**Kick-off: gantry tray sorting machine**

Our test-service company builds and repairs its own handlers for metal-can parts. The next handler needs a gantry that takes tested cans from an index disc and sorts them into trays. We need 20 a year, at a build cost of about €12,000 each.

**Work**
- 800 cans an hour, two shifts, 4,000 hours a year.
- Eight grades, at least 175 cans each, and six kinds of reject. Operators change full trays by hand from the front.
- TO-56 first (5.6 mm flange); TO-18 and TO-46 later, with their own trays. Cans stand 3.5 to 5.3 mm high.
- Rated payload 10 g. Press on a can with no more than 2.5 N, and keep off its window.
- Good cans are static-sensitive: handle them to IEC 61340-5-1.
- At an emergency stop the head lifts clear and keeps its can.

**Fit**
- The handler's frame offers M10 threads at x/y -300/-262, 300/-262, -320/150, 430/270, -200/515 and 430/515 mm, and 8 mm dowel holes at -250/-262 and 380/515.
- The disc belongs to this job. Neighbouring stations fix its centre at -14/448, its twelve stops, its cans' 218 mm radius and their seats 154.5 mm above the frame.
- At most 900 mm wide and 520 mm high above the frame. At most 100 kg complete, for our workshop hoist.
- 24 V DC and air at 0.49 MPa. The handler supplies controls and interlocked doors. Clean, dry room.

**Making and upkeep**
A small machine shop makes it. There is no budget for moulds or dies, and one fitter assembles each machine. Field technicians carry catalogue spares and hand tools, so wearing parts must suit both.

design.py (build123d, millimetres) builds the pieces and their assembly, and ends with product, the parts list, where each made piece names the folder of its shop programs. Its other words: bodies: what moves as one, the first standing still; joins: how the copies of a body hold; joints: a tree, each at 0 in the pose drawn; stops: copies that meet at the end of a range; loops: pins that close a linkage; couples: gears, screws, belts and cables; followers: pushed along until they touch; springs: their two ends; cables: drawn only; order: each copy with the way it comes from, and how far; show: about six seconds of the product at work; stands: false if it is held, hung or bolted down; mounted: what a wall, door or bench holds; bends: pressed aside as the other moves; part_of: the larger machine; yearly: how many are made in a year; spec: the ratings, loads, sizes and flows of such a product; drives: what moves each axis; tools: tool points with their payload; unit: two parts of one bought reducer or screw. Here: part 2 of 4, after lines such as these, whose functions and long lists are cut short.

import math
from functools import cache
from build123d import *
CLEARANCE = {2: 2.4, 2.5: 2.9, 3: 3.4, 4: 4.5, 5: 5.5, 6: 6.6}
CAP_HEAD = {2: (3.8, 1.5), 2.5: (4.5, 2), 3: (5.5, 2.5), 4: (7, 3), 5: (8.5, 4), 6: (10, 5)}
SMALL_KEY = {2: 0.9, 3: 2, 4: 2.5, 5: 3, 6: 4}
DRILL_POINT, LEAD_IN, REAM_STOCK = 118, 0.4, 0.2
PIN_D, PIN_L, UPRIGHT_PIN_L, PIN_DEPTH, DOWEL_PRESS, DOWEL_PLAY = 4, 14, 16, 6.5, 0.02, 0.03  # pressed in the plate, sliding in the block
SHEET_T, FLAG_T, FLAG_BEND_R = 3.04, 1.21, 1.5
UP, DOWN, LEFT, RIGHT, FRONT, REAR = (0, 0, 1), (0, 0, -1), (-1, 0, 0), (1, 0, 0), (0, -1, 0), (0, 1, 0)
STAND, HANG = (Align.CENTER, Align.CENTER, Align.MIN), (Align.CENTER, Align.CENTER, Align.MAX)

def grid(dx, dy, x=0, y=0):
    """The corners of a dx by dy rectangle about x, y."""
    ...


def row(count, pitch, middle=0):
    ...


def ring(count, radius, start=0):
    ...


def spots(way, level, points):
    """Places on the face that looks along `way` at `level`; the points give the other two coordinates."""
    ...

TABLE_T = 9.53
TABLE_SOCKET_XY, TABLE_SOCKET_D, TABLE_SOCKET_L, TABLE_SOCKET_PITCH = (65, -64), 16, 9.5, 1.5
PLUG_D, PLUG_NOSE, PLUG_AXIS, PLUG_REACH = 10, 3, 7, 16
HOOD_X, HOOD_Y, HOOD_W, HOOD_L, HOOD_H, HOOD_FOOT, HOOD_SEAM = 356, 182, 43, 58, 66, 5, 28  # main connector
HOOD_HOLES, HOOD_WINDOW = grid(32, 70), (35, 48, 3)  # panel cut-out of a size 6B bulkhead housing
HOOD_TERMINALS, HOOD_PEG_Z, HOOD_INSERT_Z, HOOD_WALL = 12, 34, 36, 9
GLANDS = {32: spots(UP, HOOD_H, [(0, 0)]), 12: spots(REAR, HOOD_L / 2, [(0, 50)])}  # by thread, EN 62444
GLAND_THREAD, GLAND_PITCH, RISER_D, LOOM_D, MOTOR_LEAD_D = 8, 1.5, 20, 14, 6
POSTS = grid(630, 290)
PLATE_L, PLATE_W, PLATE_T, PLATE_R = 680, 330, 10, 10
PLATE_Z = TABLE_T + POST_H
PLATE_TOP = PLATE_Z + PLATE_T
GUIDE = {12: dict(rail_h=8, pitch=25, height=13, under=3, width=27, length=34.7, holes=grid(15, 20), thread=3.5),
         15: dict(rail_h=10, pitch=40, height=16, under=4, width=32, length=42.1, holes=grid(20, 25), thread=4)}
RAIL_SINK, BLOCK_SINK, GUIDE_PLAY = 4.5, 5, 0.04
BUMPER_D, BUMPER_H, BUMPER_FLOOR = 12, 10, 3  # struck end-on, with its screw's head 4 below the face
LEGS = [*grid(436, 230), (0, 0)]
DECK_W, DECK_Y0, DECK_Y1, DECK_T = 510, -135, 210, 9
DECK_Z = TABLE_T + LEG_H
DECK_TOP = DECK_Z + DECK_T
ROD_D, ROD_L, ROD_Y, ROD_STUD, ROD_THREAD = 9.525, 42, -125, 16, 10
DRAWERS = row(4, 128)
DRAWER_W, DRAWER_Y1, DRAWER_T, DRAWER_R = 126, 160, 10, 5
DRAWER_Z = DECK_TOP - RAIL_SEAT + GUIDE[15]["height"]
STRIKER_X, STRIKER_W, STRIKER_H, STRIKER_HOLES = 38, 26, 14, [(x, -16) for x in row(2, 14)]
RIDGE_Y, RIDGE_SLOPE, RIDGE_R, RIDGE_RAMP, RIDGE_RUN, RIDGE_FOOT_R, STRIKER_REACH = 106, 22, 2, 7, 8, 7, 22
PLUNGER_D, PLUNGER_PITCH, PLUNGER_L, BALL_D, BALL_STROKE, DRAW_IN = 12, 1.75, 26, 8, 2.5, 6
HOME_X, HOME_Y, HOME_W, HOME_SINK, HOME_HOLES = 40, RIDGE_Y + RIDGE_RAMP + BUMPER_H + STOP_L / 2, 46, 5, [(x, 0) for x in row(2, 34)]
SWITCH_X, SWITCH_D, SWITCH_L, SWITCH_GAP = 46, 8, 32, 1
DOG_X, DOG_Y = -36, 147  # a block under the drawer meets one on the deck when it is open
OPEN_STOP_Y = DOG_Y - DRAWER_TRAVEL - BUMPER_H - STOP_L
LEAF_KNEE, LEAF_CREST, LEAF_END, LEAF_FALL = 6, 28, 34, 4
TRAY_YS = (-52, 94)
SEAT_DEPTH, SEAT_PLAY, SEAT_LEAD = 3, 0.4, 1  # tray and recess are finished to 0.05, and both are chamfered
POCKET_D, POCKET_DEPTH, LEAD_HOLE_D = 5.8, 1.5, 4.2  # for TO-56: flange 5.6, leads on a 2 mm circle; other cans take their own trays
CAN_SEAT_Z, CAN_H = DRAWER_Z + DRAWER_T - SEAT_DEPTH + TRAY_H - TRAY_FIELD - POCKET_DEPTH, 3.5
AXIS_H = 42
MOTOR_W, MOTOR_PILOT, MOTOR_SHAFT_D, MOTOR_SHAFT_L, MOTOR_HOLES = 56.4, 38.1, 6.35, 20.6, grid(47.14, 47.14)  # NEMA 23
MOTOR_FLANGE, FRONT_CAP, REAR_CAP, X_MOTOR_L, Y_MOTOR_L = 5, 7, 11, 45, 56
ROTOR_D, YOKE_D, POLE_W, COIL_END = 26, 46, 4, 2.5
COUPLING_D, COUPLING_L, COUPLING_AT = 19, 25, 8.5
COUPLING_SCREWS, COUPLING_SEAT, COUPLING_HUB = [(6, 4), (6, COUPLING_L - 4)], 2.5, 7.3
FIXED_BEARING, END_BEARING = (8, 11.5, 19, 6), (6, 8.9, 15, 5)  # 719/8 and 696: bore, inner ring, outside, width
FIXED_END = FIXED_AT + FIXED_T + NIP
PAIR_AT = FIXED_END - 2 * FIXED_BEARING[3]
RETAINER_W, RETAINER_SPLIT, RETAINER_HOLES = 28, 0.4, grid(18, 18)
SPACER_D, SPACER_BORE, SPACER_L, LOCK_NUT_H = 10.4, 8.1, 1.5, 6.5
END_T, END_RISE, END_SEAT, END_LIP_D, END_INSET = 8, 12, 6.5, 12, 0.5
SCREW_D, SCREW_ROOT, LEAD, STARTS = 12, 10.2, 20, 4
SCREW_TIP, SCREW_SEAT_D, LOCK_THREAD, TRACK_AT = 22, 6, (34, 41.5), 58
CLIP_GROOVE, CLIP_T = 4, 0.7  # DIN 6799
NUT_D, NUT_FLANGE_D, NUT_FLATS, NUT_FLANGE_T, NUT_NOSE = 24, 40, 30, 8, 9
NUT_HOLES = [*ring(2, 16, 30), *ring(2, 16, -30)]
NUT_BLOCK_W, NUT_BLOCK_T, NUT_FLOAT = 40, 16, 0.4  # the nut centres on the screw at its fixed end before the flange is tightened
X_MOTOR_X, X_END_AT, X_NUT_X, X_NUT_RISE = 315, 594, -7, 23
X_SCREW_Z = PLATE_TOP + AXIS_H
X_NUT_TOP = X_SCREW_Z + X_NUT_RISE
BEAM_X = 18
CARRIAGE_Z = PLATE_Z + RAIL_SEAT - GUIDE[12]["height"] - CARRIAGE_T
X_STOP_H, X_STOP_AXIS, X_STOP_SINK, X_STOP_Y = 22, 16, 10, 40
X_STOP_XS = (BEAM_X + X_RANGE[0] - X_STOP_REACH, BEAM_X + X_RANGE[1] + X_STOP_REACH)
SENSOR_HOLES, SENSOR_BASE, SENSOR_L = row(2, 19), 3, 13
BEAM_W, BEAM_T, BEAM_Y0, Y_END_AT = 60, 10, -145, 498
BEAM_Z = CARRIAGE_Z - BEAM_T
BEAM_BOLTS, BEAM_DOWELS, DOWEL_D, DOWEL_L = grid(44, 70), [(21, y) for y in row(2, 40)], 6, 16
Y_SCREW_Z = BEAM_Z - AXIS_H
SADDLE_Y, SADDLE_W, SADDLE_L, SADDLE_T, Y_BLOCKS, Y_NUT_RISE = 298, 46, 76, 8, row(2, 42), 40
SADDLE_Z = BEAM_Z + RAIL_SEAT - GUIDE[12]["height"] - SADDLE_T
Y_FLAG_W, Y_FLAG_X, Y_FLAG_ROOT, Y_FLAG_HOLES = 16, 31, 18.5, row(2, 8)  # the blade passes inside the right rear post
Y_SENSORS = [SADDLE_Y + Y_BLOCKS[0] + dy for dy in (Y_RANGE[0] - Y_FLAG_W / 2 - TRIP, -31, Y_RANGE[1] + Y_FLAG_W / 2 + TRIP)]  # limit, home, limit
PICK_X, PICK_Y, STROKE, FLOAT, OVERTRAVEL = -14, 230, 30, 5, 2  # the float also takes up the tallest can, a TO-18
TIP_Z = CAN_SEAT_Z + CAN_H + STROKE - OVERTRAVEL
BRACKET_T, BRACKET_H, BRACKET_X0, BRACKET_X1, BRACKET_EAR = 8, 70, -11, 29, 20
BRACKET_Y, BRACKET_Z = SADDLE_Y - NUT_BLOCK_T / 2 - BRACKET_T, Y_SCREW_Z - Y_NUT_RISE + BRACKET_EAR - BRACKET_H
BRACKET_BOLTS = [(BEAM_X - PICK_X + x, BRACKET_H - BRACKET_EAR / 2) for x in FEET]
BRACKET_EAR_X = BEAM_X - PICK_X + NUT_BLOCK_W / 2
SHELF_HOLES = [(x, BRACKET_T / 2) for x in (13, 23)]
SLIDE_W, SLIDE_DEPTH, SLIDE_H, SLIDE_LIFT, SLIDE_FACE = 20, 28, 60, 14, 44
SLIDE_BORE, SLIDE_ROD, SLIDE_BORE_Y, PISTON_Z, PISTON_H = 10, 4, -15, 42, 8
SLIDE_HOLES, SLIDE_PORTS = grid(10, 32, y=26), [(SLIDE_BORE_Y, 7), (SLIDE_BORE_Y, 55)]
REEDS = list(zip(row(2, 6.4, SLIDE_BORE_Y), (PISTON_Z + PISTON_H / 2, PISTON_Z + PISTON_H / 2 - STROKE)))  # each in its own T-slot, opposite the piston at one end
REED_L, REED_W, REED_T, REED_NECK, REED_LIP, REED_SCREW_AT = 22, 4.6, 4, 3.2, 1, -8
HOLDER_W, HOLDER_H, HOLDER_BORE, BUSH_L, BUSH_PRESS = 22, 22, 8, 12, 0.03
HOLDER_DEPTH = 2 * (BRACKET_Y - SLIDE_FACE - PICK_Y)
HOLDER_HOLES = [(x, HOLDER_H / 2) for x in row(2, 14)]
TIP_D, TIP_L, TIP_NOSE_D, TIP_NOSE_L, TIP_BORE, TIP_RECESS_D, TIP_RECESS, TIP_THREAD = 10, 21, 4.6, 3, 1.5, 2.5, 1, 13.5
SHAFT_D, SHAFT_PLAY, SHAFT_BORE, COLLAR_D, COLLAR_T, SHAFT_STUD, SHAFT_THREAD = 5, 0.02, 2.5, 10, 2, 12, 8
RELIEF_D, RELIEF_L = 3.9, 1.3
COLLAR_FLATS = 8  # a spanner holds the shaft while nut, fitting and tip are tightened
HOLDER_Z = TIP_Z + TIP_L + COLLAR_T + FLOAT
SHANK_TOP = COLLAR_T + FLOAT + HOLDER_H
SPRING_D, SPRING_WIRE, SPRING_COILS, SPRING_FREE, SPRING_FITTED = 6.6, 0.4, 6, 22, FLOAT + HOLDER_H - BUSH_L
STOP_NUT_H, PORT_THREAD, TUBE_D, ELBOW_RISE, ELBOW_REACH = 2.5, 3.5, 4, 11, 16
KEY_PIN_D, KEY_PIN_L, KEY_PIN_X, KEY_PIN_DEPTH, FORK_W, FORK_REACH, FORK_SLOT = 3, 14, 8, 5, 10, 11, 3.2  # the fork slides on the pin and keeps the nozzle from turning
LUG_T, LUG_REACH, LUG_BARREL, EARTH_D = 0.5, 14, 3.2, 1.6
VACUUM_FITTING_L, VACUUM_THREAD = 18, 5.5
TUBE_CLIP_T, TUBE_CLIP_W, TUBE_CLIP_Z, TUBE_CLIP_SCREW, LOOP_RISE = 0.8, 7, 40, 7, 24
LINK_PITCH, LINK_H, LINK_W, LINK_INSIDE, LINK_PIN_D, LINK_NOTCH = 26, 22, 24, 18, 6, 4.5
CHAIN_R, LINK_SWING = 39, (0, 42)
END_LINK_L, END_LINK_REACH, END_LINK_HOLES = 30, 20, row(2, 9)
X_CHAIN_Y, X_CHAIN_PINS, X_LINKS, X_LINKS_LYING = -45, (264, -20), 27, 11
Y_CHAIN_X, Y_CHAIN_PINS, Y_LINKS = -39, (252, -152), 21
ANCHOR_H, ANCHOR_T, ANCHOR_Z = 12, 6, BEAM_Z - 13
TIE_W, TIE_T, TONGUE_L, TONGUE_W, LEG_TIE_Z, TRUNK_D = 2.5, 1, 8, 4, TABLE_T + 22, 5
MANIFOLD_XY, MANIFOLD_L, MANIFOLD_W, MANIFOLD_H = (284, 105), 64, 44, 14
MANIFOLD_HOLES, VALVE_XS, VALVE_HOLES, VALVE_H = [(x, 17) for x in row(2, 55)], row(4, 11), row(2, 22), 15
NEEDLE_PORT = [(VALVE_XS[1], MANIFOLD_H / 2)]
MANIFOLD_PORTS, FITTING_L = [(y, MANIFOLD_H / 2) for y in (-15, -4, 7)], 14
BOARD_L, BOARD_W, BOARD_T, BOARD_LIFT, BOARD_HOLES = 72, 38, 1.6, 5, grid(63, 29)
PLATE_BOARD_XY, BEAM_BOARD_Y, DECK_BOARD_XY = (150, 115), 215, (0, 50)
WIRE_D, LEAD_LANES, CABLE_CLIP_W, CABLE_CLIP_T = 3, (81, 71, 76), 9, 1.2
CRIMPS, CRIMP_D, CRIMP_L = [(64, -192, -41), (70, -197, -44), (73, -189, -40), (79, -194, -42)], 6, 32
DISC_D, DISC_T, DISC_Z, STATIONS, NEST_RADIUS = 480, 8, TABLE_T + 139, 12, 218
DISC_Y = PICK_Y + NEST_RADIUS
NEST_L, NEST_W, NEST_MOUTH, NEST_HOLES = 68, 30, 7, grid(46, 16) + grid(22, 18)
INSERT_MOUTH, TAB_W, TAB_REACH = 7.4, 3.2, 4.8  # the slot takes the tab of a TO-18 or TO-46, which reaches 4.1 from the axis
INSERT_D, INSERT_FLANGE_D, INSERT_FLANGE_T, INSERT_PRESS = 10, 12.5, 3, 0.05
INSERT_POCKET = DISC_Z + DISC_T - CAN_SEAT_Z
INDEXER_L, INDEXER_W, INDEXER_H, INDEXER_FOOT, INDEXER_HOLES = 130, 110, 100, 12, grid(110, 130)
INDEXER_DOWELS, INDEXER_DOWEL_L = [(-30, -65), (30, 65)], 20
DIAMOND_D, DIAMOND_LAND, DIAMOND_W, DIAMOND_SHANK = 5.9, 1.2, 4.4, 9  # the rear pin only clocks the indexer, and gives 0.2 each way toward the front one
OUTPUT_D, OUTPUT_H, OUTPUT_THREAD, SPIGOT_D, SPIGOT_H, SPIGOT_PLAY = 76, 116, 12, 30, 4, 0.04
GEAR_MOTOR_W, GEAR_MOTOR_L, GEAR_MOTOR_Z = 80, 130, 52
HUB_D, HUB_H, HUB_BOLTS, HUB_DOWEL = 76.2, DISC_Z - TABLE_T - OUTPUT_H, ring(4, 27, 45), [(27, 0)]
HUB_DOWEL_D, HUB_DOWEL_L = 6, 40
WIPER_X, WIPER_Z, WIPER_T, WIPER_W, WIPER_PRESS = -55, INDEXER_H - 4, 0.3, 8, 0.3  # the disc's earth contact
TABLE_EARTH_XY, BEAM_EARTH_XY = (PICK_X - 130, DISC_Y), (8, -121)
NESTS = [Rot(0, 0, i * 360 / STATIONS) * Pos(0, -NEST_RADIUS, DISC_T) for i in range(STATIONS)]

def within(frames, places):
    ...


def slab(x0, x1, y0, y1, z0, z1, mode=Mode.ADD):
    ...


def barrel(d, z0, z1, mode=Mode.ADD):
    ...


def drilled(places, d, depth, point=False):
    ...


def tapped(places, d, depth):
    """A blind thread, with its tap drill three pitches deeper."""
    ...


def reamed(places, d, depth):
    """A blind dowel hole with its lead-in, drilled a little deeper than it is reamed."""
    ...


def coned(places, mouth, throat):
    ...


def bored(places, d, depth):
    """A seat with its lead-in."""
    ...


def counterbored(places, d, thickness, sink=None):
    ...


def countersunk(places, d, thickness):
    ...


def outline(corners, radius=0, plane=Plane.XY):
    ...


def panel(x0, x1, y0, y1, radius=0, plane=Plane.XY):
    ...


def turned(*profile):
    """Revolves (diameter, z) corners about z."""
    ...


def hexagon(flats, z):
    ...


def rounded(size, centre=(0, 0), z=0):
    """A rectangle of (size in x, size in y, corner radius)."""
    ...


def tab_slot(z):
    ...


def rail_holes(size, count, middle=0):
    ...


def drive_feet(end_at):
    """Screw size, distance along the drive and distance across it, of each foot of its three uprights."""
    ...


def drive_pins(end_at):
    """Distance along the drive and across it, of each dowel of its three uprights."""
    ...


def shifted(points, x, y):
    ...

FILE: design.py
# ================================================================ made pieces: head
@cache
def make_z_bracket():
    ear_x, ear_z = BRACKET_EAR_X, BRACKET_H - BRACKET_EAR
    with BuildPart() as bracket:
        with BuildSketch(Plane.XZ) as face:
            Polygon((BRACKET_X0, 0), (BRACKET_X1, 0), (BRACKET_X1, ear_z), (ear_x, ear_z), (ear_x, BRACKET_H), (BRACKET_X0, BRACKET_H), align=None)
            fillet(face.vertices().sort_by_distance((BRACKET_X1, ear_z, 0))[0], 7)
        extrude(amount=-BRACKET_T)
        counterbored(spots(FRONT, 0, BRACKET_BOLTS), 4, BRACKET_T)
        counterbored(spots(REAR, BRACKET_T, shifted(SLIDE_HOLES, 0, SLIDE_LIFT)), 3, BRACKET_T)
        tapped(spots(DOWN, 0, SHELF_HOLES), 3, 6.5)
        drilled(spots(FRONT, 0, [(TUBE_CLIP_SCREW, TUBE_CLIP_Z)]), 3, BRACKET_T)
    return bracket.part


@cache
def make_nozzle_holder():
    with BuildPart() as holder:
        Box(HOLDER_W, HOLDER_DEPTH, HOLDER_H, align=STAND)
        bored(spots(UP, HOLDER_H, [(0, 0)]), HOLDER_BORE, HOLDER_H)
        drilled(spots(FRONT, -HOLDER_DEPTH / 2, HOLDER_HOLES), CLEARANCE[3], HOLDER_DEPTH)
        reamed(spots(UP, HOLDER_H, [(KEY_PIN_X, 0)]), KEY_PIN_D - DOWEL_PRESS, KEY_PIN_DEPTH)
    return holder.part


@cache
def make_nozzle_fork():
    with BuildPart() as fork:
        with BuildSketch():
            add(panel(-FORK_W / 2, FORK_REACH, -FORK_W / 2, FORK_W / 2, 1))
            Circle(SHAFT_D / 2 + 0.1, mode=Mode.SUBTRACT)
            SlotCenterPoint((FORK_REACH, 0), (KEY_PIN_X - 0.5, 0), FORK_SLOT, mode=Mode.SUBTRACT)
        extrude(amount=FLAG_T)
    return fork.part


@cache
def make_nozzle_shaft():
    with BuildPart() as shaft:
        barrel(5, -SHAFT_STUD, -RELIEF_L)
        barrel(RELIEF_D, -RELIEF_L, 0)
        with BuildSketch():
            Circle(COLLAR_D / 2)
            Rectangle(COLLAR_D, COLLAR_FLATS, mode=Mode.INTERSECT)
        extrude(amount=COLLAR_T)
        barrel(SHAFT_D - SHAFT_PLAY, COLLAR_T, SHANK_TOP + SHAFT_THREAD)
        ends = shaft.edges().filter_by(GeomType.CIRCLE).sort_by(Axis.Z)
        chamfer([ends[0], ends[-1]], LEAD_IN)
        Hole(SHAFT_BORE / 2)
    return shaft.part


@cache
def make_nozzle_tip():
    """The recess lets the tip bear on the cap's rim, clear of the window."""
    with BuildPart() as tip:
        turned((0, 0), (TIP_NOSE_D, 0), (TIP_NOSE_D, TIP_NOSE_L), (TIP_D, TIP_NOSE_L + (TIP_D - TIP_NOSE_D) / 2), (TIP_D, TIP_L), (0, TIP_L))
        tapped(spots(UP, TIP_L, [(0, 0)]), 5, TIP_THREAD)
        drilled(spots(DOWN, 0, [(0, 0)]), TIP_RECESS_D, TIP_RECESS, point=True)
        Hole(TIP_BORE / 2)
    return tip.part


@cache
def sleeve(outside, bore, length):
    with BuildPart() as tube:
        barrel(outside, 0, length)
        Hole(bore / 2)
    return tube.part


def make_nozzle_spring():
    return sleeve(SPRING_D, SPRING_D - 2 * SPRING_WIRE, SPRING_FITTED)


@cache
def make_junction_board():
    with BuildPart() as board:
        Box(BOARD_L, BOARD_W, BOARD_T, align=STAND)
        drilled(spots(UP, BOARD_T, BOARD_HOLES), 3.2, BOARD_T)
    return board.part


# ================================================================ made pieces: index disc
@cache
def make_hub():
    with BuildPart() as hub:
        barrel(HUB_D, 0, HUB_H)
        barrel(SPIGOT_D - SPIGOT_PLAY, HUB_H, HUB_H + SPIGOT_H)
        chamfer(hub.edges().sort_by(Axis.Z)[-1], LEAD_IN)
        bored(spots(DOWN, 0, [(0, 0)]), SPIGOT_D, SPIGOT_H + 1)
        drilled(spots(UP, HUB_H, HUB_BOLTS), CLEARANCE[5], HUB_H)
        drilled(spots(UP, HUB_H, HUB_DOWEL), HUB_DOWEL_D - DOWEL_PRESS, HUB_H)
    return hub.part


@cache
def make_disc():
    with BuildPart() as disc:
        barrel(DISC_D, 0, DISC_T)
        bored(spots(UP, DISC_T, [(0, 0)]), SPIGOT_D, DISC_T)
        countersunk(spots(UP, DISC_T, HUB_BOLTS), 5, DISC_T)
        bored(spots(UP, DISC_T, HUB_DOWEL), HUB_DOWEL_D, DISC_T)
        drilled(NESTS, INSERT_D, DISC_T)
        drilled(NESTS, INSERT_FLANGE_D + 0.5, INSERT_FLANGE_T)
        drilled(within(NESTS, spots(UP, 0, NEST_HOLES)), 3, DISC_T)
    return disc.part


@cache
def make_nest_plate():
    with BuildPart() as plate:
        with BuildSketch():
            RectangleRounded(NEST_L, NEST_W, 5)
            Circle(NEST_MOUTH / 2, mode=Mode.SUBTRACT)
        extrude(amount=SHEET_T)
        extrude(tab_slot(0), SHEET_T, mode=Mode.SUBTRACT)
        drilled(spots(UP, SHEET_T, NEST_HOLES), CLEARANCE[3], SHEET_T)
    return plate.part


@cache
def make_nest_insert():
    with BuildPart() as insert:
        barrel(INSERT_D + INSERT_PRESS, -DISC_T, 0)
        barrel(INSERT_FLANGE_D, -INSERT_FLANGE_T, 0)
        chamfer(insert.edges().sort_by(Axis.Z)[0], LEAD_IN)
        drilled(spots(UP, 0, [(0, 0)]), POCKET_D, INSERT_POCKET)
        coned(spots(UP, 0, [(0, 0)]), INSERT_MOUTH, POCKET_D)
        extrude(tab_slot(0), -INSERT_POCKET, mode=Mode.SUBTRACT)
        Hole(LEAD_HOLE_D / 2)
    return insert.part


# ================================================================ bought pieces: fasteners and bearings
@cache
def make_screw(standard, d, length):
    with BuildPart() as screw:
        tip = [(0, -length), (0.76 * d, -length), (d, 0.12 * d - length)]
        if standard == "ISO4762":
            (head, key), top = CAP_HEAD[d], d
            turned(*tip, (d, 0), (head, 0), (head, 0.9 * d), (0.9 * head, top), (0, top))
        elif standard == "ISO7380":
            key, top = SMALL_KEY[d], 0.55 * d
            turned(*tip, (d, 0), (1.9 * d, 0), (1.9 * d, 0.08 * d), (1.6 * d, 0.3 * d), (0.9 * d, top), (0, top))
        elif standard == "ISO4026":
            key, top = SMALL_KEY[d], 0
            turned(*tip, (d, 0), (0, 0))
        else:
            key, top = SMALL_KEY[d], 0
            turned(*tip, (d, -0.62 * d), (2.24 * d, 0), (0, 0))
        extrude(hexagon(key, top), -0.42 * d, mode=Mode.SUBTRACT)
    return screw.part


@cache
def make_thin_nut(d, flats, height):
    with BuildPart() as nut:
        extrude(hexagon(flats, 0), height)
        Hole(d / 2)
    return nut.part


@cache
def make_dowel(d, length):
    with BuildPart() as dowel:
        barrel(d, 0, length)
        chamfer(dowel.edges().filter_by(GeomType.CIRCLE), d / 10)
    return dowel.part


@cache
def make_diamond_pin():
    """A round shank, and a head that is relieved along x to two lands."""
    land, reach = DIAMOND_LAND / 2, math.sqrt(DIAMOND_D ** 2 - DIAMOND_LAND ** 2) / 2
    flank = [(land, -DIAMOND_D), (land, -reach), (DIAMOND_W / 2, 0), (land, reach), (land, DIAMOND_D)]
    with BuildPart() as pin:
        barrel(DIAMOND_D, 0, INDEXER_DOWEL_L)
        chamfer(pin.edges().sort_by(Axis.Z)[-1], DOWEL_D / 10)
        extrude(outline(flank + [(-x, -y) for x, y in flank]), INDEXER_DOWEL_L, mode=Mode.INTERSECT)
        add(make_dowel(DOWEL_D, DIAMOND_SHANK))
    return pin.part


@cache
def make_stud(d, length):
    with BuildPart() as stud:
        barrel(d, -length, 0)
        chamfer(stud.edges().filter_by(GeomType.CIRCLE), d / 10)
    return stud.part


@cache
def make_lock_nut():
    with BuildPart() as nut:
        extrude(hexagon(14, 0), 5)
        barrel(11.5, 0, LOCK_NUT_H)
        Hole(FIXED_BEARING[0] / 2)
        drilled(spots(REAR, 7, [(0, 2.5)]), 1.5, 1.5)  # socket of its locking screw
    return nut.part


@cache
def make_clip():
    with BuildPart() as clip:
        barrel(9, 0, CLIP_T)
        Hole(CLIP_GROOVE / 2)
        slab(0, 5, -1.6, 1.6, 0, CLIP_T, Mode.SUBTRACT)
    return clip.part


def make_inner_ring(bore, split, outside, width):
    return sleeve(split, bore, width)


def make_outer_ring(bore, split, outside, width):
    return sleeve(outside, split + 0.1, width)


@cache
def make_bumper():
    with BuildPart() as bumper:
        barrel(BUMPER_D, 0, BUMPER_H)
        counterbored(spots(UP, BUMPER_H, [(0, 0)]), 3, BUMPER_H, BUMPER_H - BUMPER_FLOOR)
    return bumper.part


@cache
def make_plunger():
    with BuildPart() as plunger:
        barrel(PLUNGER_D, -PLUNGER_L, 0)
        barrel(BALL_D + 0.06, -BALL_D - 0.02, 0, Mode.SUBTRACT)
        extrude(hexagon(6, -PLUNGER_L), 5, mode=Mode.SUBTRACT)
    return plunger.part


@cache
def make_plunger_ball():
    with BuildPart() as ball:
        Sphere(BALL_D / 2)
    return ball.part


# ================================================================ bought pieces: guides, screws and motors
def rail_section(width, height, play=0, plane=Plane.YZ):
    """A profile rail, with a ball track in each flank."""
    w, track = width / 2 + play, height - 2.5
    side = [(w, 0), (w, track - 1.2), (w - 1.2, track), (w, track + 1.2), (w, height + play)]
    return outline(side + [(-u, v) for u, v in reversed(side)], plane=plane)


@cache
def make_rail(size, length, holes):
    height = GUIDE[size]["rail_h"]
    with BuildPart() as rail:
        extrude(rail_section(size, height), length / 2, both=True)
        with Locations(*spots(UP, height, [(x, 0) for x in rail_holes(size, holes)])):
            CounterBoreHole(1.75, 3, RAIL_SINK, height)
    return rail.part


@cache
def make_guide_block(size):
    g = GUIDE[size]
    with BuildPart() as block:
        slab(6.5 - g["length"] / 2, g["length"] / 2 - 6.5, -g["width"] / 2, g["width"] / 2, g["under"], g["height"])
        slab(-g["length"] / 2, g["length"] / 2, 0.4 - g["width"] / 2, g["width"] / 2 - 0.4, g["under"], g["height"] - 0.4)  # end caps and wipers
        extrude(rail_section(size, g["rail_h"], GUIDE_PLAY), g["length"], both=True, mode=Mode.SUBTRACT)
        drilled(spots(UP, g["height"], g["holes"]), 3, g["thread"])
    return block.part


@cache
def make_ball_screw(end_at):
    """A rolled right-hand screw, supplied with its ends machined."""
    step, clip = LEAD / 2, end_at + END_INSET + END_BEARING[3]
    lands = list(zip(ring(STARTS, SCREW_D / 2, -20), ring(STARTS, SCREW_D / 2), ring(STARTS, SCREW_D / 2, 20)))
    with BuildSketch() as section:
        with BuildLine():
            for i, root in enumerate(ring(STARTS, SCREW_ROOT / 2, 180 / STARTS)):
                ThreePointArc(*lands[i])
                ThreePointArc(lands[i][2], root, lands[(i + 1) % STARTS][0])
        make_face()
    half_turn = Solid.extrude_linear_with_rotation(section.face(), (0, 0, 0), (0, 0, step), 180)
    first, *middle, last = [Pos(0, 0, TRACK_AT + i * step) for i in range(int((end_at - TRACK_AT) / step))]
    run_out, journal, end = last.position.Z + step, END_BEARING[0], end_at + END_T
    with BuildPart() as drive_end:
        add(first * half_turn)
        turned((0, SCREW_TIP), (SCREW_SEAT_D - 0.8, SCREW_TIP), (SCREW_SEAT_D, SCREW_TIP + LEAD_IN), (SCREW_SEAT_D, LOCK_THREAD[0]),
               (FIXED_BEARING[0] - 0.8, LOCK_THREAD[0]), (FIXED_BEARING[0], LOCK_THREAD[0] + LEAD_IN), (FIXED_BEARING[0], FIXED_END),
               (10, FIXED_END), (10, TRACK_AT), (0, TRACK_AT))
    with BuildPart() as far_end:
        add(last * half_turn)
        turned((0, run_out), (8.5, run_out), (8.5, end_at + END_INSET), (journal, end_at + END_INSET), (journal, clip), (CLIP_GROOVE, clip),
               (CLIP_GROOVE, clip + CLIP_T + 0.05), (journal, clip + CLIP_T + 0.05), (journal, end - LEAD_IN), (journal - 0.8, end), (0, end))
    tracks = within(middle, half_turn.faces().filter_by(GeomType.PLANE, reverse=True))
    return Solid(Shell([*drive_end.faces().sort_by(Axis.Z)[:-1], *tracks, *far_end.faces().sort_by(Axis.Z)[1:]]))


@cache
def make_ball_nut():
    with BuildPart() as nut:
        with BuildSketch():
            Circle(NUT_FLANGE_D / 2)
            Rectangle(NUT_FLANGE_D, NUT_FLATS, mode=Mode.INTERSECT)
        extrude(amount=NUT_FLANGE_T)
        barrel(NUT_D - 0.04, -NUT_BLOCK_T, 0)
        barrel(NUT_D - 3, NUT_FLANGE_T, NUT_FLANGE_T + NUT_NOSE)
        ends = nut.edges().sort_by(Axis.Z)
        chamfer([ends[0], ends[-1]], 0.8)
        Hole(SCREW_D / 2 + 0.1)
        drilled(spots(UP, NUT_FLANGE_T, NUT_HOLES), CLEARANCE[4], NUT_FLANGE_T)
    return nut.part


@cache
def make_coupling():
    r = COUPLING_D / 2
    with BuildPart() as coupling:
        barrel(COUPLING_D, 0, COUPLING_L)
        chamfer(coupling.edges().filter_by(GeomType.CIRCLE), LEAD_IN)
        barrel(MOTOR_SHAFT_D, 0, COUPLING_L / 2, Mode.SUBTRACT)
        barrel(SCREW_SEAT_D, COUPLING_L / 2, COUPLING_L, Mode.SUBTRACT)
        barrel(7, COUPLING_HUB, COUPLING_L - COUPLING_HUB, Mode.SUBTRACT)  # relief under the flexing slits
        for i, z in enumerate(row(5, 2.6, COUPLING_L / 2)):  # flexing slits
            slab(-5 * (-1) ** i, r * (-1) ** i, -r, r, z - 0.3, z + 0.3, Mode.SUBTRACT)
        for z in (0, COUPLING_L - COUPLING_HUB):  # clamping slits, through the hubs only
            slab(0, r, -0.4, 0.4, z, z + COUPLING_HUB, Mode.SUBTRACT)
        drilled(spots(REAR, r, COUPLING_SCREWS), 4.8, r - COUPLING_SEAT)
        drilled(spots(REAR, r, COUPLING_SCREWS), CLEARANCE[2.5], r)
        drilled(spots(REAR, r, COUPLING_SCREWS), 2.5, COUPLING_D)
    return coupling.part


def motor_section(z):
    """The frame's square, notched at the corners for the flange screws."""
    with BuildSketch(Plane.XY.offset(z)) as sketch:
        Rectangle(MOTOR_W, MOTOR_W)
        with Locations(*grid(MOTOR_W, MOTOR_W)):
            RectangleRounded(19, 19, 5, mode=Mode.SUBTRACT)
    return sketch.sketch


@cache
def make_motor_flange():
    with BuildPart() as cap:
        with BuildSketch():
            RectangleRounded(MOTOR_W, MOTOR_W, 4)
        extrude(amount=-MOTOR_FLANGE)
        extrude(motor_section(0), -FRONT_CAP)
        barrel(MOTOR_PILOT - 0.05, 0, 1.6)
        barrel(YOKE_D, -FRONT_CAP, COIL_END + 0.5 - FRONT_CAP, Mode.SUBTRACT)
        barrel(16.06, -FRONT_CAP, 0.05, Mode.SUBTRACT)
        Hole(4)
        drilled(spots(UP, 0, MOTOR_HOLES), 5, MOTOR_FLANGE)
    return cap.part


@cache
def make_motor_cap():
    with BuildPart() as cap:
        extrude(motor_section(0), REAR_CAP)
        chamfer(cap.edges().group_by(Axis.Z)[0], 1)
        barrel(YOKE_D, REAR_CAP - COIL_END - 2, REAR_CAP, Mode.SUBTRACT)
        barrel(16.06, 2.95, REAR_CAP, Mode.SUBTRACT)
        barrel(50, 0, 0.3, Mode.SUBTRACT)  # round seat of the rating label
        slab(MOTOR_W / 2, MOTOR_W / 2 + 3, -6, 6, 2.5, 9.5)  # lead grommet
    return cap.part


@cache
def make_stator(length):
    with BuildPart() as stator:
        extrude(motor_section(-FRONT_CAP), FRONT_CAP + REAR_CAP - length)
        with BuildSketch() as air:
            Circle(YOKE_D / 2)
            Circle(ROTOR_D / 2 + 2, mode=Mode.SUBTRACT)
            with PolarLocations(YOKE_D / 2 - 4, 8):
                Rectangle(12, POLE_W, mode=Mode.SUBTRACT)
            with PolarLocations(ROTOR_D / 2 + 1, 8, 22.5):
                Rectangle(4, 2)
            Circle(ROTOR_D / 2 + 0.2)
        extrude(air.sketch, -length, mode=Mode.SUBTRACT)
    return stator.part


@cache
def make_winding(length):
    z0, z1, r = REAR_CAP - length, -FRONT_CAP, (YOKE_D + ROTOR_D) / 4 + 0.6
    with BuildPart() as winding:
        barrel(2 * r + 2, z0 - COIL_END - 1, z0 - COIL_END + 0.5)  # the leads that link the coils
        Hole(r - 1)
        with Locations((0, 0, (z0 + z1) / 2)), PolarLocations(r, 8):
            Box(6, POLE_W + 6, z1 - z0 + 2 * COIL_END)
            Box(6, POLE_W, z1 - z0, mode=Mode.SUBTRACT)
    return winding.part


@cache
def make_rotor(length):
    with BuildPart() as rotor:
        barrel(MOTOR_SHAFT_D, 3 - length, MOTOR_SHAFT_L)
        chamfer(rotor.edges().sort_by(Axis.Z)[-1], LEAD_IN)
        barrel(ROTOR_D, REAR_CAP - length, -FRONT_CAP)
        barrel(16, -5, 0)  # its two bearings
        barrel(16, 3 - length, 8 - length)
    return rotor.part


@cache
def make_indexer():
    with BuildPart() as housing:
        with BuildSketch():
            RectangleRounded(INDEXER_L, INDEXER_W + 40, 6)
        extrude(amount=INDEXER_FOOT)
        with BuildSketch():
            RectangleRounded(INDEXER_L, INDEXER_W, 8)
        extrude(amount=WIPER_Z)
        barrel(OUTPUT_D + 14, WIPER_Z, INDEXER_H)
        barrel(40.1, INDEXER_H - 30.05, INDEXER_H, Mode.SUBTRACT)
        drilled(spots(UP, INDEXER_FOOT, INDEXER_HOLES), CLEARANCE[6], INDEXER_FOOT)
        bored(spots(DOWN, 0, INDEXER_DOWELS), DOWEL_D, INDEXER_FOOT)
        drilled(spots(UP, WIPER_Z, [(WIPER_X, 0)]), 4, 10)
    return housing.part


@cache
def make_indexer_motor():
    with BuildPart() as motor:
        with BuildSketch():
            RectangleRounded(GEAR_MOTOR_W, GEAR_MOTOR_W, 6)
        extrude(amount=50)
        barrel(GEAR_MOTOR_W - 2, 50, GEAR_MOTOR_L)
        fillet(motor.edges().sort_by(Axis.Z)[-1], 5)
    return motor.part


@cache
def make_indexer_flange():
    with BuildPart() as flange:
        barrel(40, INDEXER_H - 30, OUTPUT_H)
        barrel(OUTPUT_D, INDEXER_H + 1, OUTPUT_H)
        barrel(SPIGOT_D - SPIGOT_PLAY, OUTPUT_H, OUTPUT_H + SPIGOT_H)
        chamfer(flange.edges().sort_by(Axis.Z)[-1], LEAD_IN)
        drilled(spots(UP, OUTPUT_H, HUB_BOLTS), 5, OUTPUT_THREAD)
        drilled(spots(UP, OUTPUT_H, HUB_DOWEL), HUB_DOWEL_D, HUB_DOWEL_L - HUB_H - DISC_T)
    return flange.part


@cache
def make_earth_wiper():
    """A contact leaf, screwed down at the origin; its tip is drawn into the flange that it presses on."""
    heel, knee, tip = -WIPER_W / 2, 7, -WIPER_X - OUTPUT_D / 2 + WIPER_PRESS
    under = [(heel, 0), (knee, 0), (knee, 8), (tip, 16)]
    over = [(tip - WIPER_T, 16 + WIPER_T / 2), (knee - WIPER_T, 8 + WIPER_T / 2), (knee - WIPER_T, WIPER_T), (heel, WIPER_T)]
    with BuildPart() as leaf:
        extrude(outline(under + over, plane=Plane.XZ), WIPER_W / 2, both=True)
        drilled(spots(UP, WIPER_T, [(0, 0)]), CLEARANCE[4], WIPER_T)
    return leaf.part


@cache
def make_drawer_wiper():
    """A contact leaf, screwed down at the origin; its crest is drawn into the drawer plate that it presses on."""
    level = DRAWER_Z - DECK_TOP + WIPER_PRESS - WIPER_T
    under = [(-WIPER_W / 2, 0), (LEAF_KNEE, 0), (LEAF_CREST, level), (LEAF_END, level - LEAF_FALL)]
    with BuildPart() as wiper:
        extrude(outline(under + [(x, z + WIPER_T) for x, z in reversed(under)], plane=Plane.XZ), WIPER_W / 2, both=True)
        drilled(spots(UP, WIPER_T, [(0, 0)]), CLEARANCE[4], WIPER_T)
    return wiper.part


# ================================================================ bought pieces: air
SLIDE_GUIDE = Plane((0, -SLIDE_DEPTH, 0), x_dir=LEFT, z_dir=UP)
TABLE_THREADS = shifted(HOLDER_HOLES, 0, HOLDER_Z - BRACKET_Z - SLIDE_LIFT)


def reed_section(y, z, play=0):
    """The T of a sensor slot in the slide's left face."""
    face, wide, neck = -SLIDE_W / 2, REED_W / 2 - play, REED_NECK / 2 - play
    side = [(face, neck), (face + REED_LIP, neck), (face + REED_LIP, wide), (face + REED_T - play, wide)]
    return outline([(u, y - v) for u, v in side] + [(u, y + v) for u, v in reversed(side)], plane=Plane.XY.offset(z))


@cache
def make_slide_body():
    with BuildPart() as body:
        extrude(panel(-SLIDE_W / 2, SLIDE_W / 2, -SLIDE_DEPTH, 0, 0.5), SLIDE_H)
        extrude(rail_section(9, 6, plane=SLIDE_GUIDE), SLIDE_H)
        with Locations((0, SLIDE_BORE_Y)):
            barrel(SLIDE_BORE, PISTON_Z - STROKE, PISTON_Z + PISTON_H, Mode.SUBTRACT)
            barrel(SLIDE_ROD + 0.06, 0, PISTON_Z, Mode.SUBTRACT)
        with Locations((3.6, SLIDE_BORE_Y)):
            barrel(1.5, SLIDE_PORTS[0][1], SLIDE_PORTS[1][1], Mode.SUBTRACT)
        drilled(spots(RIGHT, SLIDE_W / 2, SLIDE_PORTS), 5, PORT_THREAD + 1.3)
        drilled(spots(RIGHT, SLIDE_W / 2, SLIDE_PORTS), 2, 7.4)
        for y, _ in REEDS:
            extrude(reed_section(y, 0), SLIDE_H, UP, mode=Mode.SUBTRACT)
        drilled(spots(REAR, 0, SLIDE_HOLES), 3, 6.5)
    return body.part


@cache
def make_slide_table():
    with BuildPart() as table:
        slab(-SLIDE_W / 2, SLIDE_W / 2, -SLIDE_FACE, -SLIDE_DEPTH - 1, -1, SLIDE_H)
        extrude(rail_section(9, 6, GUIDE_PLAY, SLIDE_GUIDE.offset(-1)), SLIDE_H + 1, mode=Mode.SUBTRACT)
        slab(-SLIDE_W / 2, SLIDE_W / 2, -SLIDE_FACE, SLIDE_BORE_Y + 7, -6, -1)
        with Locations((0, SLIDE_BORE_Y)):
            barrel(SLIDE_ROD, -1, PISTON_Z)
            barrel(SLIDE_BORE - 0.06, PISTON_Z, PISTON_Z + PISTON_H)
        drilled(spots(FRONT, -SLIDE_FACE, TABLE_THREADS), 3, 6)
    return table.part


def tube_socket(places, start, end):
    """A push-in socket for 4 mm tube, with its release collar."""
    with Locations(*places):
        barrel(8.6, start, end - 2)
        barrel(6, end - 2, end - 1)
        barrel(8, end - 1, end)
        barrel(TUBE_D + 0.1, end - 6, end, Mode.SUBTRACT)
        barrel(2, start, end, Mode.SUBTRACT)


@cache
def make_flow_control():
    with BuildPart() as control:
        turned((0, -PORT_THREAD), (5, -PORT_THREAD), (5, 0), (7, 0), (7, 3), (9.6, 3), (9.6, 16), (3, 16), (3, 21), (6, 21), (6, 25), (0, 25))
        extrude(hexagon(8, 0), 3)
        extrude(hexagon(7, 16), 2.5)
        tube_socket(spots(FRONT, 0, [(0, ELBOW_RISE)]), 0, ELBOW_REACH)
        barrel(2.2, -PORT_THREAD, ELBOW_RISE + 1.5, Mode.SUBTRACT)
    return control.part


@cache
def make_vacuum_fitting():
    with BuildPart() as fitting:
        extrude(hexagon(8, 0), 7)
        tube_socket([Location()], 7, VACUUM_FITTING_L)
        barrel(5, 0, VACUUM_THREAD, Mode.SUBTRACT)
        Hole(1)
    return fitting.part


@cache
def make_release_needle():
    with BuildPart() as needle:
        turned((0, -PORT_THREAD), (5, -PORT_THREAD), (5, 0), (7, 0), (7, 9), (3, 9), (3, 15), (7, 15), (7, 20), (0, 20))
        extrude(hexagon(8, 0), 4)
        extrude(hexagon(7, 9), 2.5)  # lock nut
    return needle.part


@cache
def make_fitting():
    with BuildPart() as fitting:
        barrel(5, -PORT_THREAD, 0)
        extrude(hexagon(8, 0), 4)
        tube_socket([Location()], 4, FITTING_L)
        Hole(1)
    return fitting.part


@cache
def make_silencer():
    with BuildPart() as silencer:
        turned((2, -PORT_THREAD), (5, -PORT_THREAD), (5, 0), (7, 0), (7, 3), (5, 12), (0, 12), (0, 0), (2, 0))
        extrude(hexagon(8, 0), 3)
    return silencer.part

VALVE_SCREWS = [(x, y) for x in VALVE_XS for y in VALVE_HOLES]
PORTS = spots(LEFT, -MANIFOLD_L / 2, MANIFOLD_PORTS) + spots(RIGHT, MANIFOLD_L / 2, MANIFOLD_PORTS[1::-1])  # Z down, Z up, vacuum, supply, exhaust
NEEDLE_SEAT = spots(FRONT, -MANIFOLD_W / 2, NEEDLE_PORT)


@cache
def make_manifold():
    with BuildPart() as manifold:
        Box(MANIFOLD_L, MANIFOLD_W, MANIFOLD_H, align=STAND)
        drilled(spots(UP, MANIFOLD_H, MANIFOLD_HOLES), CLEARANCE[4], MANIFOLD_H)
        drilled(spots(UP, MANIFOLD_H, VALVE_SCREWS), 3, 6.5)
        drilled(PORTS + NEEDLE_SEAT, 5, PORT_THREAD + 1.3)
    return manifold.part


def valve_body():
    slab(-5, 5, -17, 17, 0, VALVE_H)
    drilled(spots(UP, VALVE_H, [(0, y) for y in VALVE_HOLES]), CLEARANCE[3], VALVE_H)


@cache
def make_valve():
    with BuildPart() as valve:
        valve_body()
        slab(-5, 5, 17, 40, 1, VALVE_H + 6)  # solenoid and plug
        barrel(4, VALVE_H, VALVE_H + 1.5)  # manual override
    return valve.part


@cache
def make_ejector():
    with BuildPart() as ejector:
        valve_body()
        slab(-5, 5, 17, 40, 1, VALVE_H)  # vacuum switch
        barrel(9, VALVE_H, VALVE_H + 8)  # filter bowl
    return ejector.part


# ================================================================ bought pieces: chains and wiring
LINK_MID = (LINK_INSIDE + LINK_W) / 4


def cheeks(x, d, y0, y1, mode=Mode.ADD):
    with Locations(*spots(REAR, 0, [(x, 0)]), *spots(FRONT, 0, [(x, 0)])):
        barrel(d, y0, y1, mode)


def eye_end(x):
    cheeks(x, LINK_H + 0.4, LINK_INSIDE / 2 - 0.1, LINK_MID + 0.1, Mode.SUBTRACT)
    cheeks(x, LINK_H - 0.2, LINK_MID + 0.1, LINK_W / 2)
    cheeks(x, LINK_PIN_D, LINK_MID, LINK_W / 2, Mode.SUBTRACT)


def pin_end(x):
    cheeks(x, LINK_H + 0.4, LINK_MID - 0.1, LINK_W / 2, Mode.SUBTRACT)
    cheeks(x, LINK_H - 0.2, LINK_INSIDE / 2, LINK_MID - 0.1)
    cheeks(x, LINK_PIN_D - 0.1, LINK_MID - 0.1, LINK_W / 2)


@cache
def make_link():
    h, far = LINK_H / 2, LINK_PITCH - LINK_NOTCH
    with BuildPart() as link:
        extrude(outline([(LINK_NOTCH, -h), (far, -h), (LINK_PITCH - 0.2, 0), (far, h), (LINK_NOTCH, h), (0.2, 0)], plane=Plane.XZ), LINK_W / 2, both=True)
        Box(3 * LINK_PITCH, LINK_INSIDE, LINK_INSIDE, mode=Mode.SUBTRACT)
        eye_end(0)
        pin_end(LINK_PITCH)
    return link.part


END_LINK_SCREWS = spots(UP, -LINK_INSIDE / 2, [(END_LINK_REACH, y) for y in END_LINK_HOLES])


@cache
def make_end_link(joint):
    """An open mounting link with a tongue that the loom is tied to; joint is eye_end or pin_end."""
    h = LINK_H / 2
    with BuildPart() as link:
        with BuildSketch(Plane.XZ) as side:
            Polygon((LINK_NOTCH, -h), (END_LINK_L, -h), (END_LINK_L, h), (LINK_NOTCH, h), (0.2, 0), align=None)
            fillet(side.vertices().sort_by_distance((END_LINK_L, h, 0))[0], 4)
        extrude(amount=LINK_W / 2, both=True)
        slab(0, END_LINK_L, -LINK_INSIDE / 2, LINK_INSIDE / 2, -LINK_INSIDE / 2, h, Mode.SUBTRACT)
        slab(END_LINK_L - 3, END_LINK_L + TONGUE_L, -TONGUE_W / 2, TONGUE_W / 2, -LINK_INSIDE / 2, -LOOM_D / 2)
        joint(0)
        drilled(END_LINK_SCREWS, CLEARANCE[3], h)
    return link.part


@cache
def make_slot_sensor():
    with BuildPart() as sensor:
        with BuildSketch():
            RectangleRounded(SENSOR_L, 26, 2)
        extrude(amount=SENSOR_BASE)
        Box(SENSOR_L, 13, 6, align=STAND)
        Box(6.4, 13, 15.5, align=STAND)
        slab(-4, 4, -2.5, 2.5, 6.5, 16, Mode.SUBTRACT)
        drilled(spots(UP, SENSOR_BASE, [(0, y) for y in SENSOR_HOLES]), CLEARANCE[3], SENSOR_BASE)
    return sensor.part


REED_SCREW = spots(LEFT, -SLIDE_W / 2, [(0, REED_SCREW_AT)])


@cache
def make_reed_switch():
    """Slides along its slot; the set screw bears on the slot's floor and jams it under the lips."""
    with BuildPart() as switch:
        extrude(reed_section(0, 0, 0.05), REED_L / 2, both=True)
        drilled(REED_SCREW, 2, REED_T)
    return switch.part


@cache
def make_drawer_switch():
    with BuildPart() as switch:
        turned((0, 0), (6.8, 0), (6.8, -1), (SWITCH_D, -1), (SWITCH_D, -SWITCH_L), (5, -SWITCH_L), (4, -SWITCH_L - 4), (0, -SWITCH_L - 4))
    return switch.part


def hood_pegs(z, d, reach, mode=Mode.ADD):
    with Locations(*spots(REAR, HOOD_L / 2, [(0, z)]), *spots(FRONT, -HOOD_L / 2, [(0, z)])):
        barrel(d, 0, reach, mode)


@cache
def make_main_connector():
    """The bulkhead half. The cabinet's cable and air line come up through the table to the back of its insert."""
    cheek, bar = HOOD_L / 2 + 0.5, HOOD_W / 2 + 2
    with BuildPart() as base:
        extrude(rounded((HOOD_W, 80, 4)), HOOD_FOOT)
        extrude(rounded((HOOD_W, HOOD_L, 5)), HOOD_SEAM)
        extrude(rounded(HOOD_WINDOW), HOOD_TERMINALS, mode=Mode.SUBTRACT)
        lever = [(-5, 12), (5, 12), (bar + 2, 22), (bar + 2, 32), (5, HOOD_PEG_Z + 5), (-5, HOOD_PEG_Z + 5)]
        for side in (-1, 1):  # the locking lever
            extrude(outline(lever, 2, Plane.XZ.offset(side * (cheek + 0.75))), 0.75, both=True)
        slab(bar, bar + 2, -cheek, cheek, 24, 30)
        hood_pegs(17, 7, 2)
        hood_pegs(HOOD_PEG_Z, 5.1, 3, Mode.SUBTRACT)
        drilled(spots(UP, HOOD_FOOT, HOOD_HOLES), CLEARANCE[4], HOOD_FOOT)
    return base.part


@cache
def make_connector_hood():
    with BuildPart() as hood:
        extrude(rounded((HOOD_W, HOOD_L, 5), z=HOOD_SEAM), HOOD_H - HOOD_SEAM)
        fillet(hood.edges().group_by(Axis.Z)[-1], 3)
        extrude(rounded((HOOD_WINDOW[0], HOOD_L - 2 * HOOD_WALL, 3), z=HOOD_INSERT_Z), HOOD_H - HOOD_WALL - HOOD_INSERT_Z, mode=Mode.SUBTRACT)
        hood_pegs(HOOD_PEG_Z, 5, 3)
        for d, places in GLANDS.items():
            drilled(places, d, HOOD_WALL)
    return hood.part


@cache
def make_gland(d, bore):
    flats, height = d + 4, d / 4 + 15
    with BuildPart() as gland:
        barrel(d, -GLAND_THREAD, height)
        fillet(gland.edges().sort_by(Axis.Z)[-1], (d - bore) / 3)
        extrude(hexagon(flats, 0), 4)
        extrude(hexagon(flats, 8), 7)
        Hole(bore / 2)
    return gland.part


@cache
def make_tie(length, width, radius):
    """A cable tie drawn round a rounded rectangle, with its head on +x."""
    with BuildPart() as tie:
        with BuildSketch():
            RectangleRounded(length + 2 * TIE_T, width + 2 * TIE_T, radius + TIE_T)
            with Locations((length / 2 + 2, 0)):
                Rectangle(4, 5)
            RectangleRounded(length, width, radius, mode=Mode.SUBTRACT)
        extrude(amount=TIE_W / 2, both=True)
    return tie.part


@cache
def make_cable_clip(d):
    """The cable snaps in from above and runs along x."""
    axis = CABLE_CLIP_T + d / 2
    with BuildPart() as clip:
        Box(CABLE_CLIP_W + 3, CABLE_CLIP_W, CABLE_CLIP_T, align=STAND)
        with Locations(*spots(RIGHT, 0, [(0, axis)])):
            barrel(d + 2, -3, 3)
            barrel(d + 0.1, -7, 7, Mode.SUBTRACT)
        slab(-4, 4, -0.3 * d, 0.3 * d, axis, axis + d, Mode.SUBTRACT)
    return clip.part


@cache
def make_table_socket():
    with BuildPart() as socket:
        barrel(TABLE_SOCKET_D, -TABLE_SOCKET_L, 0)
        extrude(hexagon(18, 0), 2)
        drilled(spots(UP, 2, [(0, 0)]) + spots(DOWN, -TABLE_SOCKET_L, [(0, 0)]), PLUG_D, PLUG_NOSE + 2)  # the cabinet's lead plugs in from below
        slab(0, PLUG_D / 2 + 1.1, -1.05, 1.05, -PLUG_NOSE, 2, Mode.SUBTRACT)  # keyway
    return socket.part


@cache
def make_table_plug():
    with BuildPart() as plug:
        turned((0, -PLUG_NOSE), (PLUG_D - 0.1, -PLUG_NOSE), (PLUG_D - 0.1, 2), (PLUG_D + 1, 2), (PLUG_D + 1, 11), (PLUG_D - 1, 12), (0, 12))
        slab(0, PLUG_D / 2 + 1, -1, 1, -PLUG_NOSE, 2)
        with Locations(*spots(RIGHT, 0, [(0, PLUG_AXIS)])):
            barrel(TRUNK_D + 3, 0, PLUG_REACH)
    return plug.part


@cache
def make_earth_lug(d):
    """A ring terminal for a screw of size d, with its barrel along x."""
    with BuildPart() as lug:
        barrel(d + 4, 0, LUG_T)
        slab(0, LUG_REACH - 5, -1.5, 1.5, 0, LUG_T)
        with Locations(*spots(RIGHT, 0, [(0, LUG_BARREL / 2 + 0.1)])):
            barrel(LUG_BARREL, LUG_REACH - 7, LUG_REACH)
        Hole(d / 2 + 0.15)
    return lug.part


@cache
def make_tube_clip():
    """A P-clip on z = 0, round a tube that runs along y."""
    with BuildPart() as clip:
        slab(0, TUBE_CLIP_SCREW + 4, -TUBE_CLIP_W / 2, TUBE_CLIP_W / 2, 0, 2 * TUBE_CLIP_T)
        with Locations(*spots(REAR, 0, [(0, TUBE_D / 2 + TUBE_CLIP_T + 0.1)])):
            barrel(TUBE_D + 2 * TUBE_CLIP_T, -TUBE_CLIP_W / 2, TUBE_CLIP_W / 2)
            barrel(TUBE_D, -TUBE_CLIP_W, TUBE_CLIP_W, Mode.SUBTRACT)
        drilled(spots(UP, 2 * TUBE_CLIP_T, [(TUBE_CLIP_SCREW, 0)]), CLEARANCE[3], 2 * TUBE_CLIP_T)
    return clip.part


@cache
def make_crimp():
    with BuildPart() as crimp:
        turned((0, 0), (3.5, 0), (4.5, 7), (CRIMP_D, 9), (CRIMP_D, CRIMP_L - 9), (4.5, CRIMP_L - 7), (3.5, CRIMP_L), (0, CRIMP_L))
    return crimp.part


@cache
def make_can():
    with BuildPart() as can:
        turned((0, 0), (5.6, 0), (5.6, 1.2), (3.55, 1.2), (3.55, CAN_H), (0, CAN_H))
        with Locations(*ring(4, 1)[:3]):
            barrel(0.45, -6.5, 0)
    return can.part


# ================================================================ where everything stands
def frame_at(origin, x_dir, z_dir):
    return Location(Plane(origin, x_dir=x_dir, z_dir=z_dir))


def point(frame, x=0, y=0, z=0):
    return list((frame * Pos(x, y, z)).position)


def way(frame, direction=UP):
    return [round(v, 6) for v in Vector(point(frame, *direction)) - frame.position]


@cache
def chain_pins(links, end):
    """The pins of a chain that starts level at the origin, bends up on CHAIN_R and runs straight to `end`."""
    def laid(flat):
        dx, dz = end[0] - flat, end[1] - CHAIN_R
        wrap = math.atan2(dz, dx) - math.acos(min(1, CHAIN_R / math.hypot(dx, dz))) + math.pi / 2

        def along(s):
            turn = max(0, min((s - flat) / CHAIN_R, wrap))
            rest = s - flat - turn * CHAIN_R
            return flat + CHAIN_R * math.sin(turn) + rest * math.cos(turn), CHAIN_R * (1 - math.cos(turn)) + rest * math.sin(turn)

        pins, s = [(0, 0)], 0
        for _ in range(links):
            for _ in range(8):
                s += LINK_PITCH - math.dist(along(s), pins[-1])
            pins.append(along(s))
        return pins

    flat = (links * LINK_PITCH - math.pi * CHAIN_R + end[0]) / 2
    for _ in range(12):
        flat += (end[0] - laid(flat)[-1][0]) / 2
    return laid(flat)


class Chain:
    """An energy chain from a pin at `root` to a pin at `end`; the first `lying` links never lift."""

    def __init__(self, axis, bodies, root, end, sense, links, lying):
        self.axis, self.bodies, self.root, self.end, self.sense, self.links, self.lying = axis, bodies, root, end, sense, links, lying
        self.name = f"{axis.upper()} chain link"
        self.places = [root * Pos(u, 0, v) * Rot(0, -a, 0) for (u, v), a in zip(chain_pins(links, end), self.headings(0))]
        self.tip = root * Pos(end[0], 0, end[1])
        self.rolling = range(lying, links)

    def headings(self, travel):
        pins = chain_pins(self.links, (self.end[0] + self.sense * travel, self.end[1]))
        return [math.degrees(math.atan2(b[1] - a[1], b[0] - a[0])) % 360 for a, b in zip(pins, pins[1:])]

    def bends(self, travel):
        headings = self.headings(travel)
        return [b - a for a, b in zip([0] + headings, headings)]

    def body(self, i):
        return f"{self.axis} link {i + 1}" if i >= self.lying else self.bodies[0]

    def hinges(self):
        bends = self.bends(0)
        return [{"name": f"{self.axis}{i + 1}", "type": "hinge", "on": self.body(i - 1), "moves": self.body(i), "at": point(self.places[i]),
                 "axis": way(self.root, FRONT), "range": [round(a - bends[i], 2) for a in LINK_SWING], "limp": True} for i in self.rolling]

    def rolled(self, start, stop):
        """Hinge values after a short move of the axis; the links that stay in the bend follow by themselves."""
        drawn, before, after = self.bends(0), self.bends(start), self.bends(stop)
        in_bend = sorted(self.rolling, key=lambda i: min(before[i], after[i]))[-3:]
        return {f"{self.axis}{i + 1}": round(after[i] - drawn[i], 3) for i in self.rolling if i not in in_bend}

    def inside(self):
        return [[self.body(i), point(place, LINK_PITCH / 2), way(place, RIGHT)] for i, place in enumerate(self.places)]


OVER = Rot(180, 0, 0)
QUARTER = Rot(0, 0, 90)
HALF = Rot(0, 0, 180)
X_DRIVE = frame_at((X_MOTOR_X, 0, X_SCREW_Z), FRONT, LEFT)
Y_DRIVE = frame_at((BEAM_X, BEAM_Y0, Y_SCREW_Z), RIGHT, REAR)
X_NUT = X_DRIVE * Pos(0, 0, X_MOTOR_X - X_NUT_X - NUT_BLOCK_T / 2)
Y_NUT = Y_DRIVE * Pos(0, 0, SADDLE_Y - BEAM_Y0 - NUT_BLOCK_T / 2)
CARRIAGE, BEAM, SADDLE = Pos(BEAM_X, 0, CARRIAGE_Z), Pos(BEAM_X, 0, BEAM_Z), Pos(BEAM_X, SADDLE_Y, SADDLE_Z)
BRACKET = Pos(PICK_X, BRACKET_Y, BRACKET_Z)
SLIDE = BRACKET * Pos(0, 0, SLIDE_LIFT)
HOLDER, SHAFT = Pos(PICK_X, PICK_Y, HOLDER_Z), Pos(PICK_X, PICK_Y, TIP_Z + TIP_L)
INDEXER, DISC = Pos(PICK_X, DISC_Y, TABLE_T), Pos(PICK_X, DISC_Y, DISC_Z)
MANIFOLD, HOOD, SOCKET = Pos(*MANIFOLD_XY, PLATE_TOP), Pos(HOOD_X, HOOD_Y, TABLE_T), Pos(*TABLE_SOCKET_XY, TABLE_T) * Rot(0, 0, 135)
DRAWER_FRAMES = [Pos(x, 0, DRAWER_Z) for x in DRAWERS]
FRONTS = within(DRAWER_FRAMES, [Pos(0, DECK_Y0, 0)])
HOMES = [Pos(x + HOME_X, HOME_Y, DECK_TOP) for x in DRAWERS]
OPEN_STOPS = [Pos(x + DOG_X, OPEN_STOP_Y, DECK_TOP) * HALF for x in DRAWERS]
DOGS = within(DRAWER_FRAMES, [Pos(DOG_X, DOG_Y) * Rot(0, 180, 0)])
STRIKERS = within(DRAWER_FRAMES, [Pos(STRIKER_X, RIDGE_Y)])
X_STOPS = [frame_at((x, X_STOP_Y, PLATE_Z), across, DOWN) for x, across in zip(X_STOP_XS, (FRONT, REAR))]
NOZZLE_TOP = SHAFT * Pos(0, 0, SHANK_TOP + STOP_NUT_H)
TUBE_CLIP = BRACKET * frame_at((0, BRACKET_T, TUBE_CLIP_Z), RIGHT, REAR)
WIPER = INDEXER * Pos(WIPER_X, 0, WIPER_Z)
EARTHS = [BEAM * Pos(*BEAM_EARTH_XY, BEAM_T) * Rot(0, 0, -90), WIPER * Pos(0, 0, WIPER_T) * HALF, Pos(*TABLE_EARTH_XY, TABLE_T)]
TRAYS = within(DRAWER_FRAMES, [Pos(0, y, DRAWER_T - SEAT_DEPTH) for y in TRAY_YS])
OUTRIGGERS = [BEAM * Pos(Y_FLAG_X, y) * OVER for y in Y_SENSORS]
DISC_NESTS = within([DISC], NESTS)
BOARDS = [Pos(*PLATE_BOARD_XY, PLATE_TOP + BOARD_LIFT) * HALF, BEAM * Pos(0, BEAM_BOARD_Y, BEAM_T + BOARD_LIFT) * Rot(0, 0, -90),
          Pos(*DECK_BOARD_XY, DECK_Z - BOARD_LIFT) * Rot(0, 180, 0)]
X_CHAIN = Chain("x", ("frame", "x carriage"), frame_at((X_CHAIN_PINS[0], X_CHAIN_Y, PLATE_TOP + LINK_H / 2), LEFT, UP),
                (X_CHAIN_PINS[0] - X_CHAIN_PINS[1], X_NUT_TOP + SHEET_T - PLATE_TOP), -1, X_LINKS, X_LINKS_LYING)
Y_CHAIN = Chain("y", ("y carriage", "x carriage"), frame_at((Y_CHAIN_X, Y_CHAIN_PINS[0], BRACKET_Z + LINK_H / 2), REAR, UP),
                (Y_CHAIN_PINS[1] - Y_CHAIN_PINS[0], ANCHOR_Z - LINK_H - BRACKET_Z), -1, Y_LINKS, 0)
CHAINS = (X_CHAIN, Y_CHAIN)


def rail_screws(rails, size, holes):
    return within(rails, spots(UP, GUIDE[size]["rail_h"] - RAIL_SINK, [(x, 0) for x in rail_holes(size, holes)]))


def drive_places(axis, drive, nut, end_at, motor_length, leads):
    on = lambda u: drive * Pos(0, 0, u)
    feet = lambda size: within([drive], spots(FRONT, -AXIS_H - PLATE_T, [(v, u) for d, u, v in drive_feet(end_at) if d == size]))
    pair = [on(PAIR_AT), on(PAIR_AT + FIXED_BEARING[3])]
    places = {
        "motor plate screw": feet(5), "support screw": feet(4),
        "upright dowel": within([drive], spots(REAR, -AXIS_H - PLATE_T, [(v, u) for u, v in drive_pins(end_at)])),
        "bearing inner ring": pair, "bearing outer ring": pair,
        "retainer screw": within([on(FIXED_END)], spots(UP, SHEET_T, RETAINER_HOLES)),
        "lock nut": [on(PAIR_AT - SPACER_L - LOCK_NUT_H)],
        "end bearing inner ring": [on(end_at + END_INSET)], "end bearing outer ring": [on(end_at + END_INSET)],
        "clip": [on(end_at + END_INSET + END_BEARING[3])],
        "ball screw": [drive], "nut block": [nut], "ball nut": [nut * Pos(0, 0, NUT_BLOCK_T)],
        "flange screw": within([nut], spots(UP, NUT_BLOCK_T + NUT_FLANGE_T, NUT_HOLES)),
        "coupling": [on(COUPLING_AT)], "coupling screw": within([on(COUPLING_AT)], spots(REAR, COUPLING_SEAT, COUPLING_SCREWS)),
        "motor flange": [drive], "motor stator": [drive], "motor winding": [drive], "motor rotor": [drive], "motor cap": [on(-motor_length) * leads],
        "motor screw": within([drive], spots(DOWN, -MOTOR_FLANGE, MOTOR_HOLES)),
    }
    return {f"{axis} {name}": at for name, at in places.items()}


AT = {
    "Table": [Location()],
    "Table screw": spots(DOWN, 0, POSTS + LEGS),
    "Post": [Pos(x, y, TABLE_T) for x, y in POSTS],
    "Top plate": [Pos(0, 0, PLATE_Z)],
    "Post screw": spots(UP, PLATE_TOP, POSTS),
    "Leg": [Pos(x, y, TABLE_T) for x, y in LEGS],
    "Deck": [Pos(0, 0, DECK_Z)],
    "Deck screw": spots(UP, DECK_TOP, LEGS),
    "Side rod": spots(LEFT, -DECK_W / 2, [(ROD_Y, DECK_Z + DECK_T / 2)]),
    "Rod stud": spots(LEFT, -(DECK_W + ROD_STUD) / 2, [(ROD_Y, DECK_Z + DECK_T / 2)]),
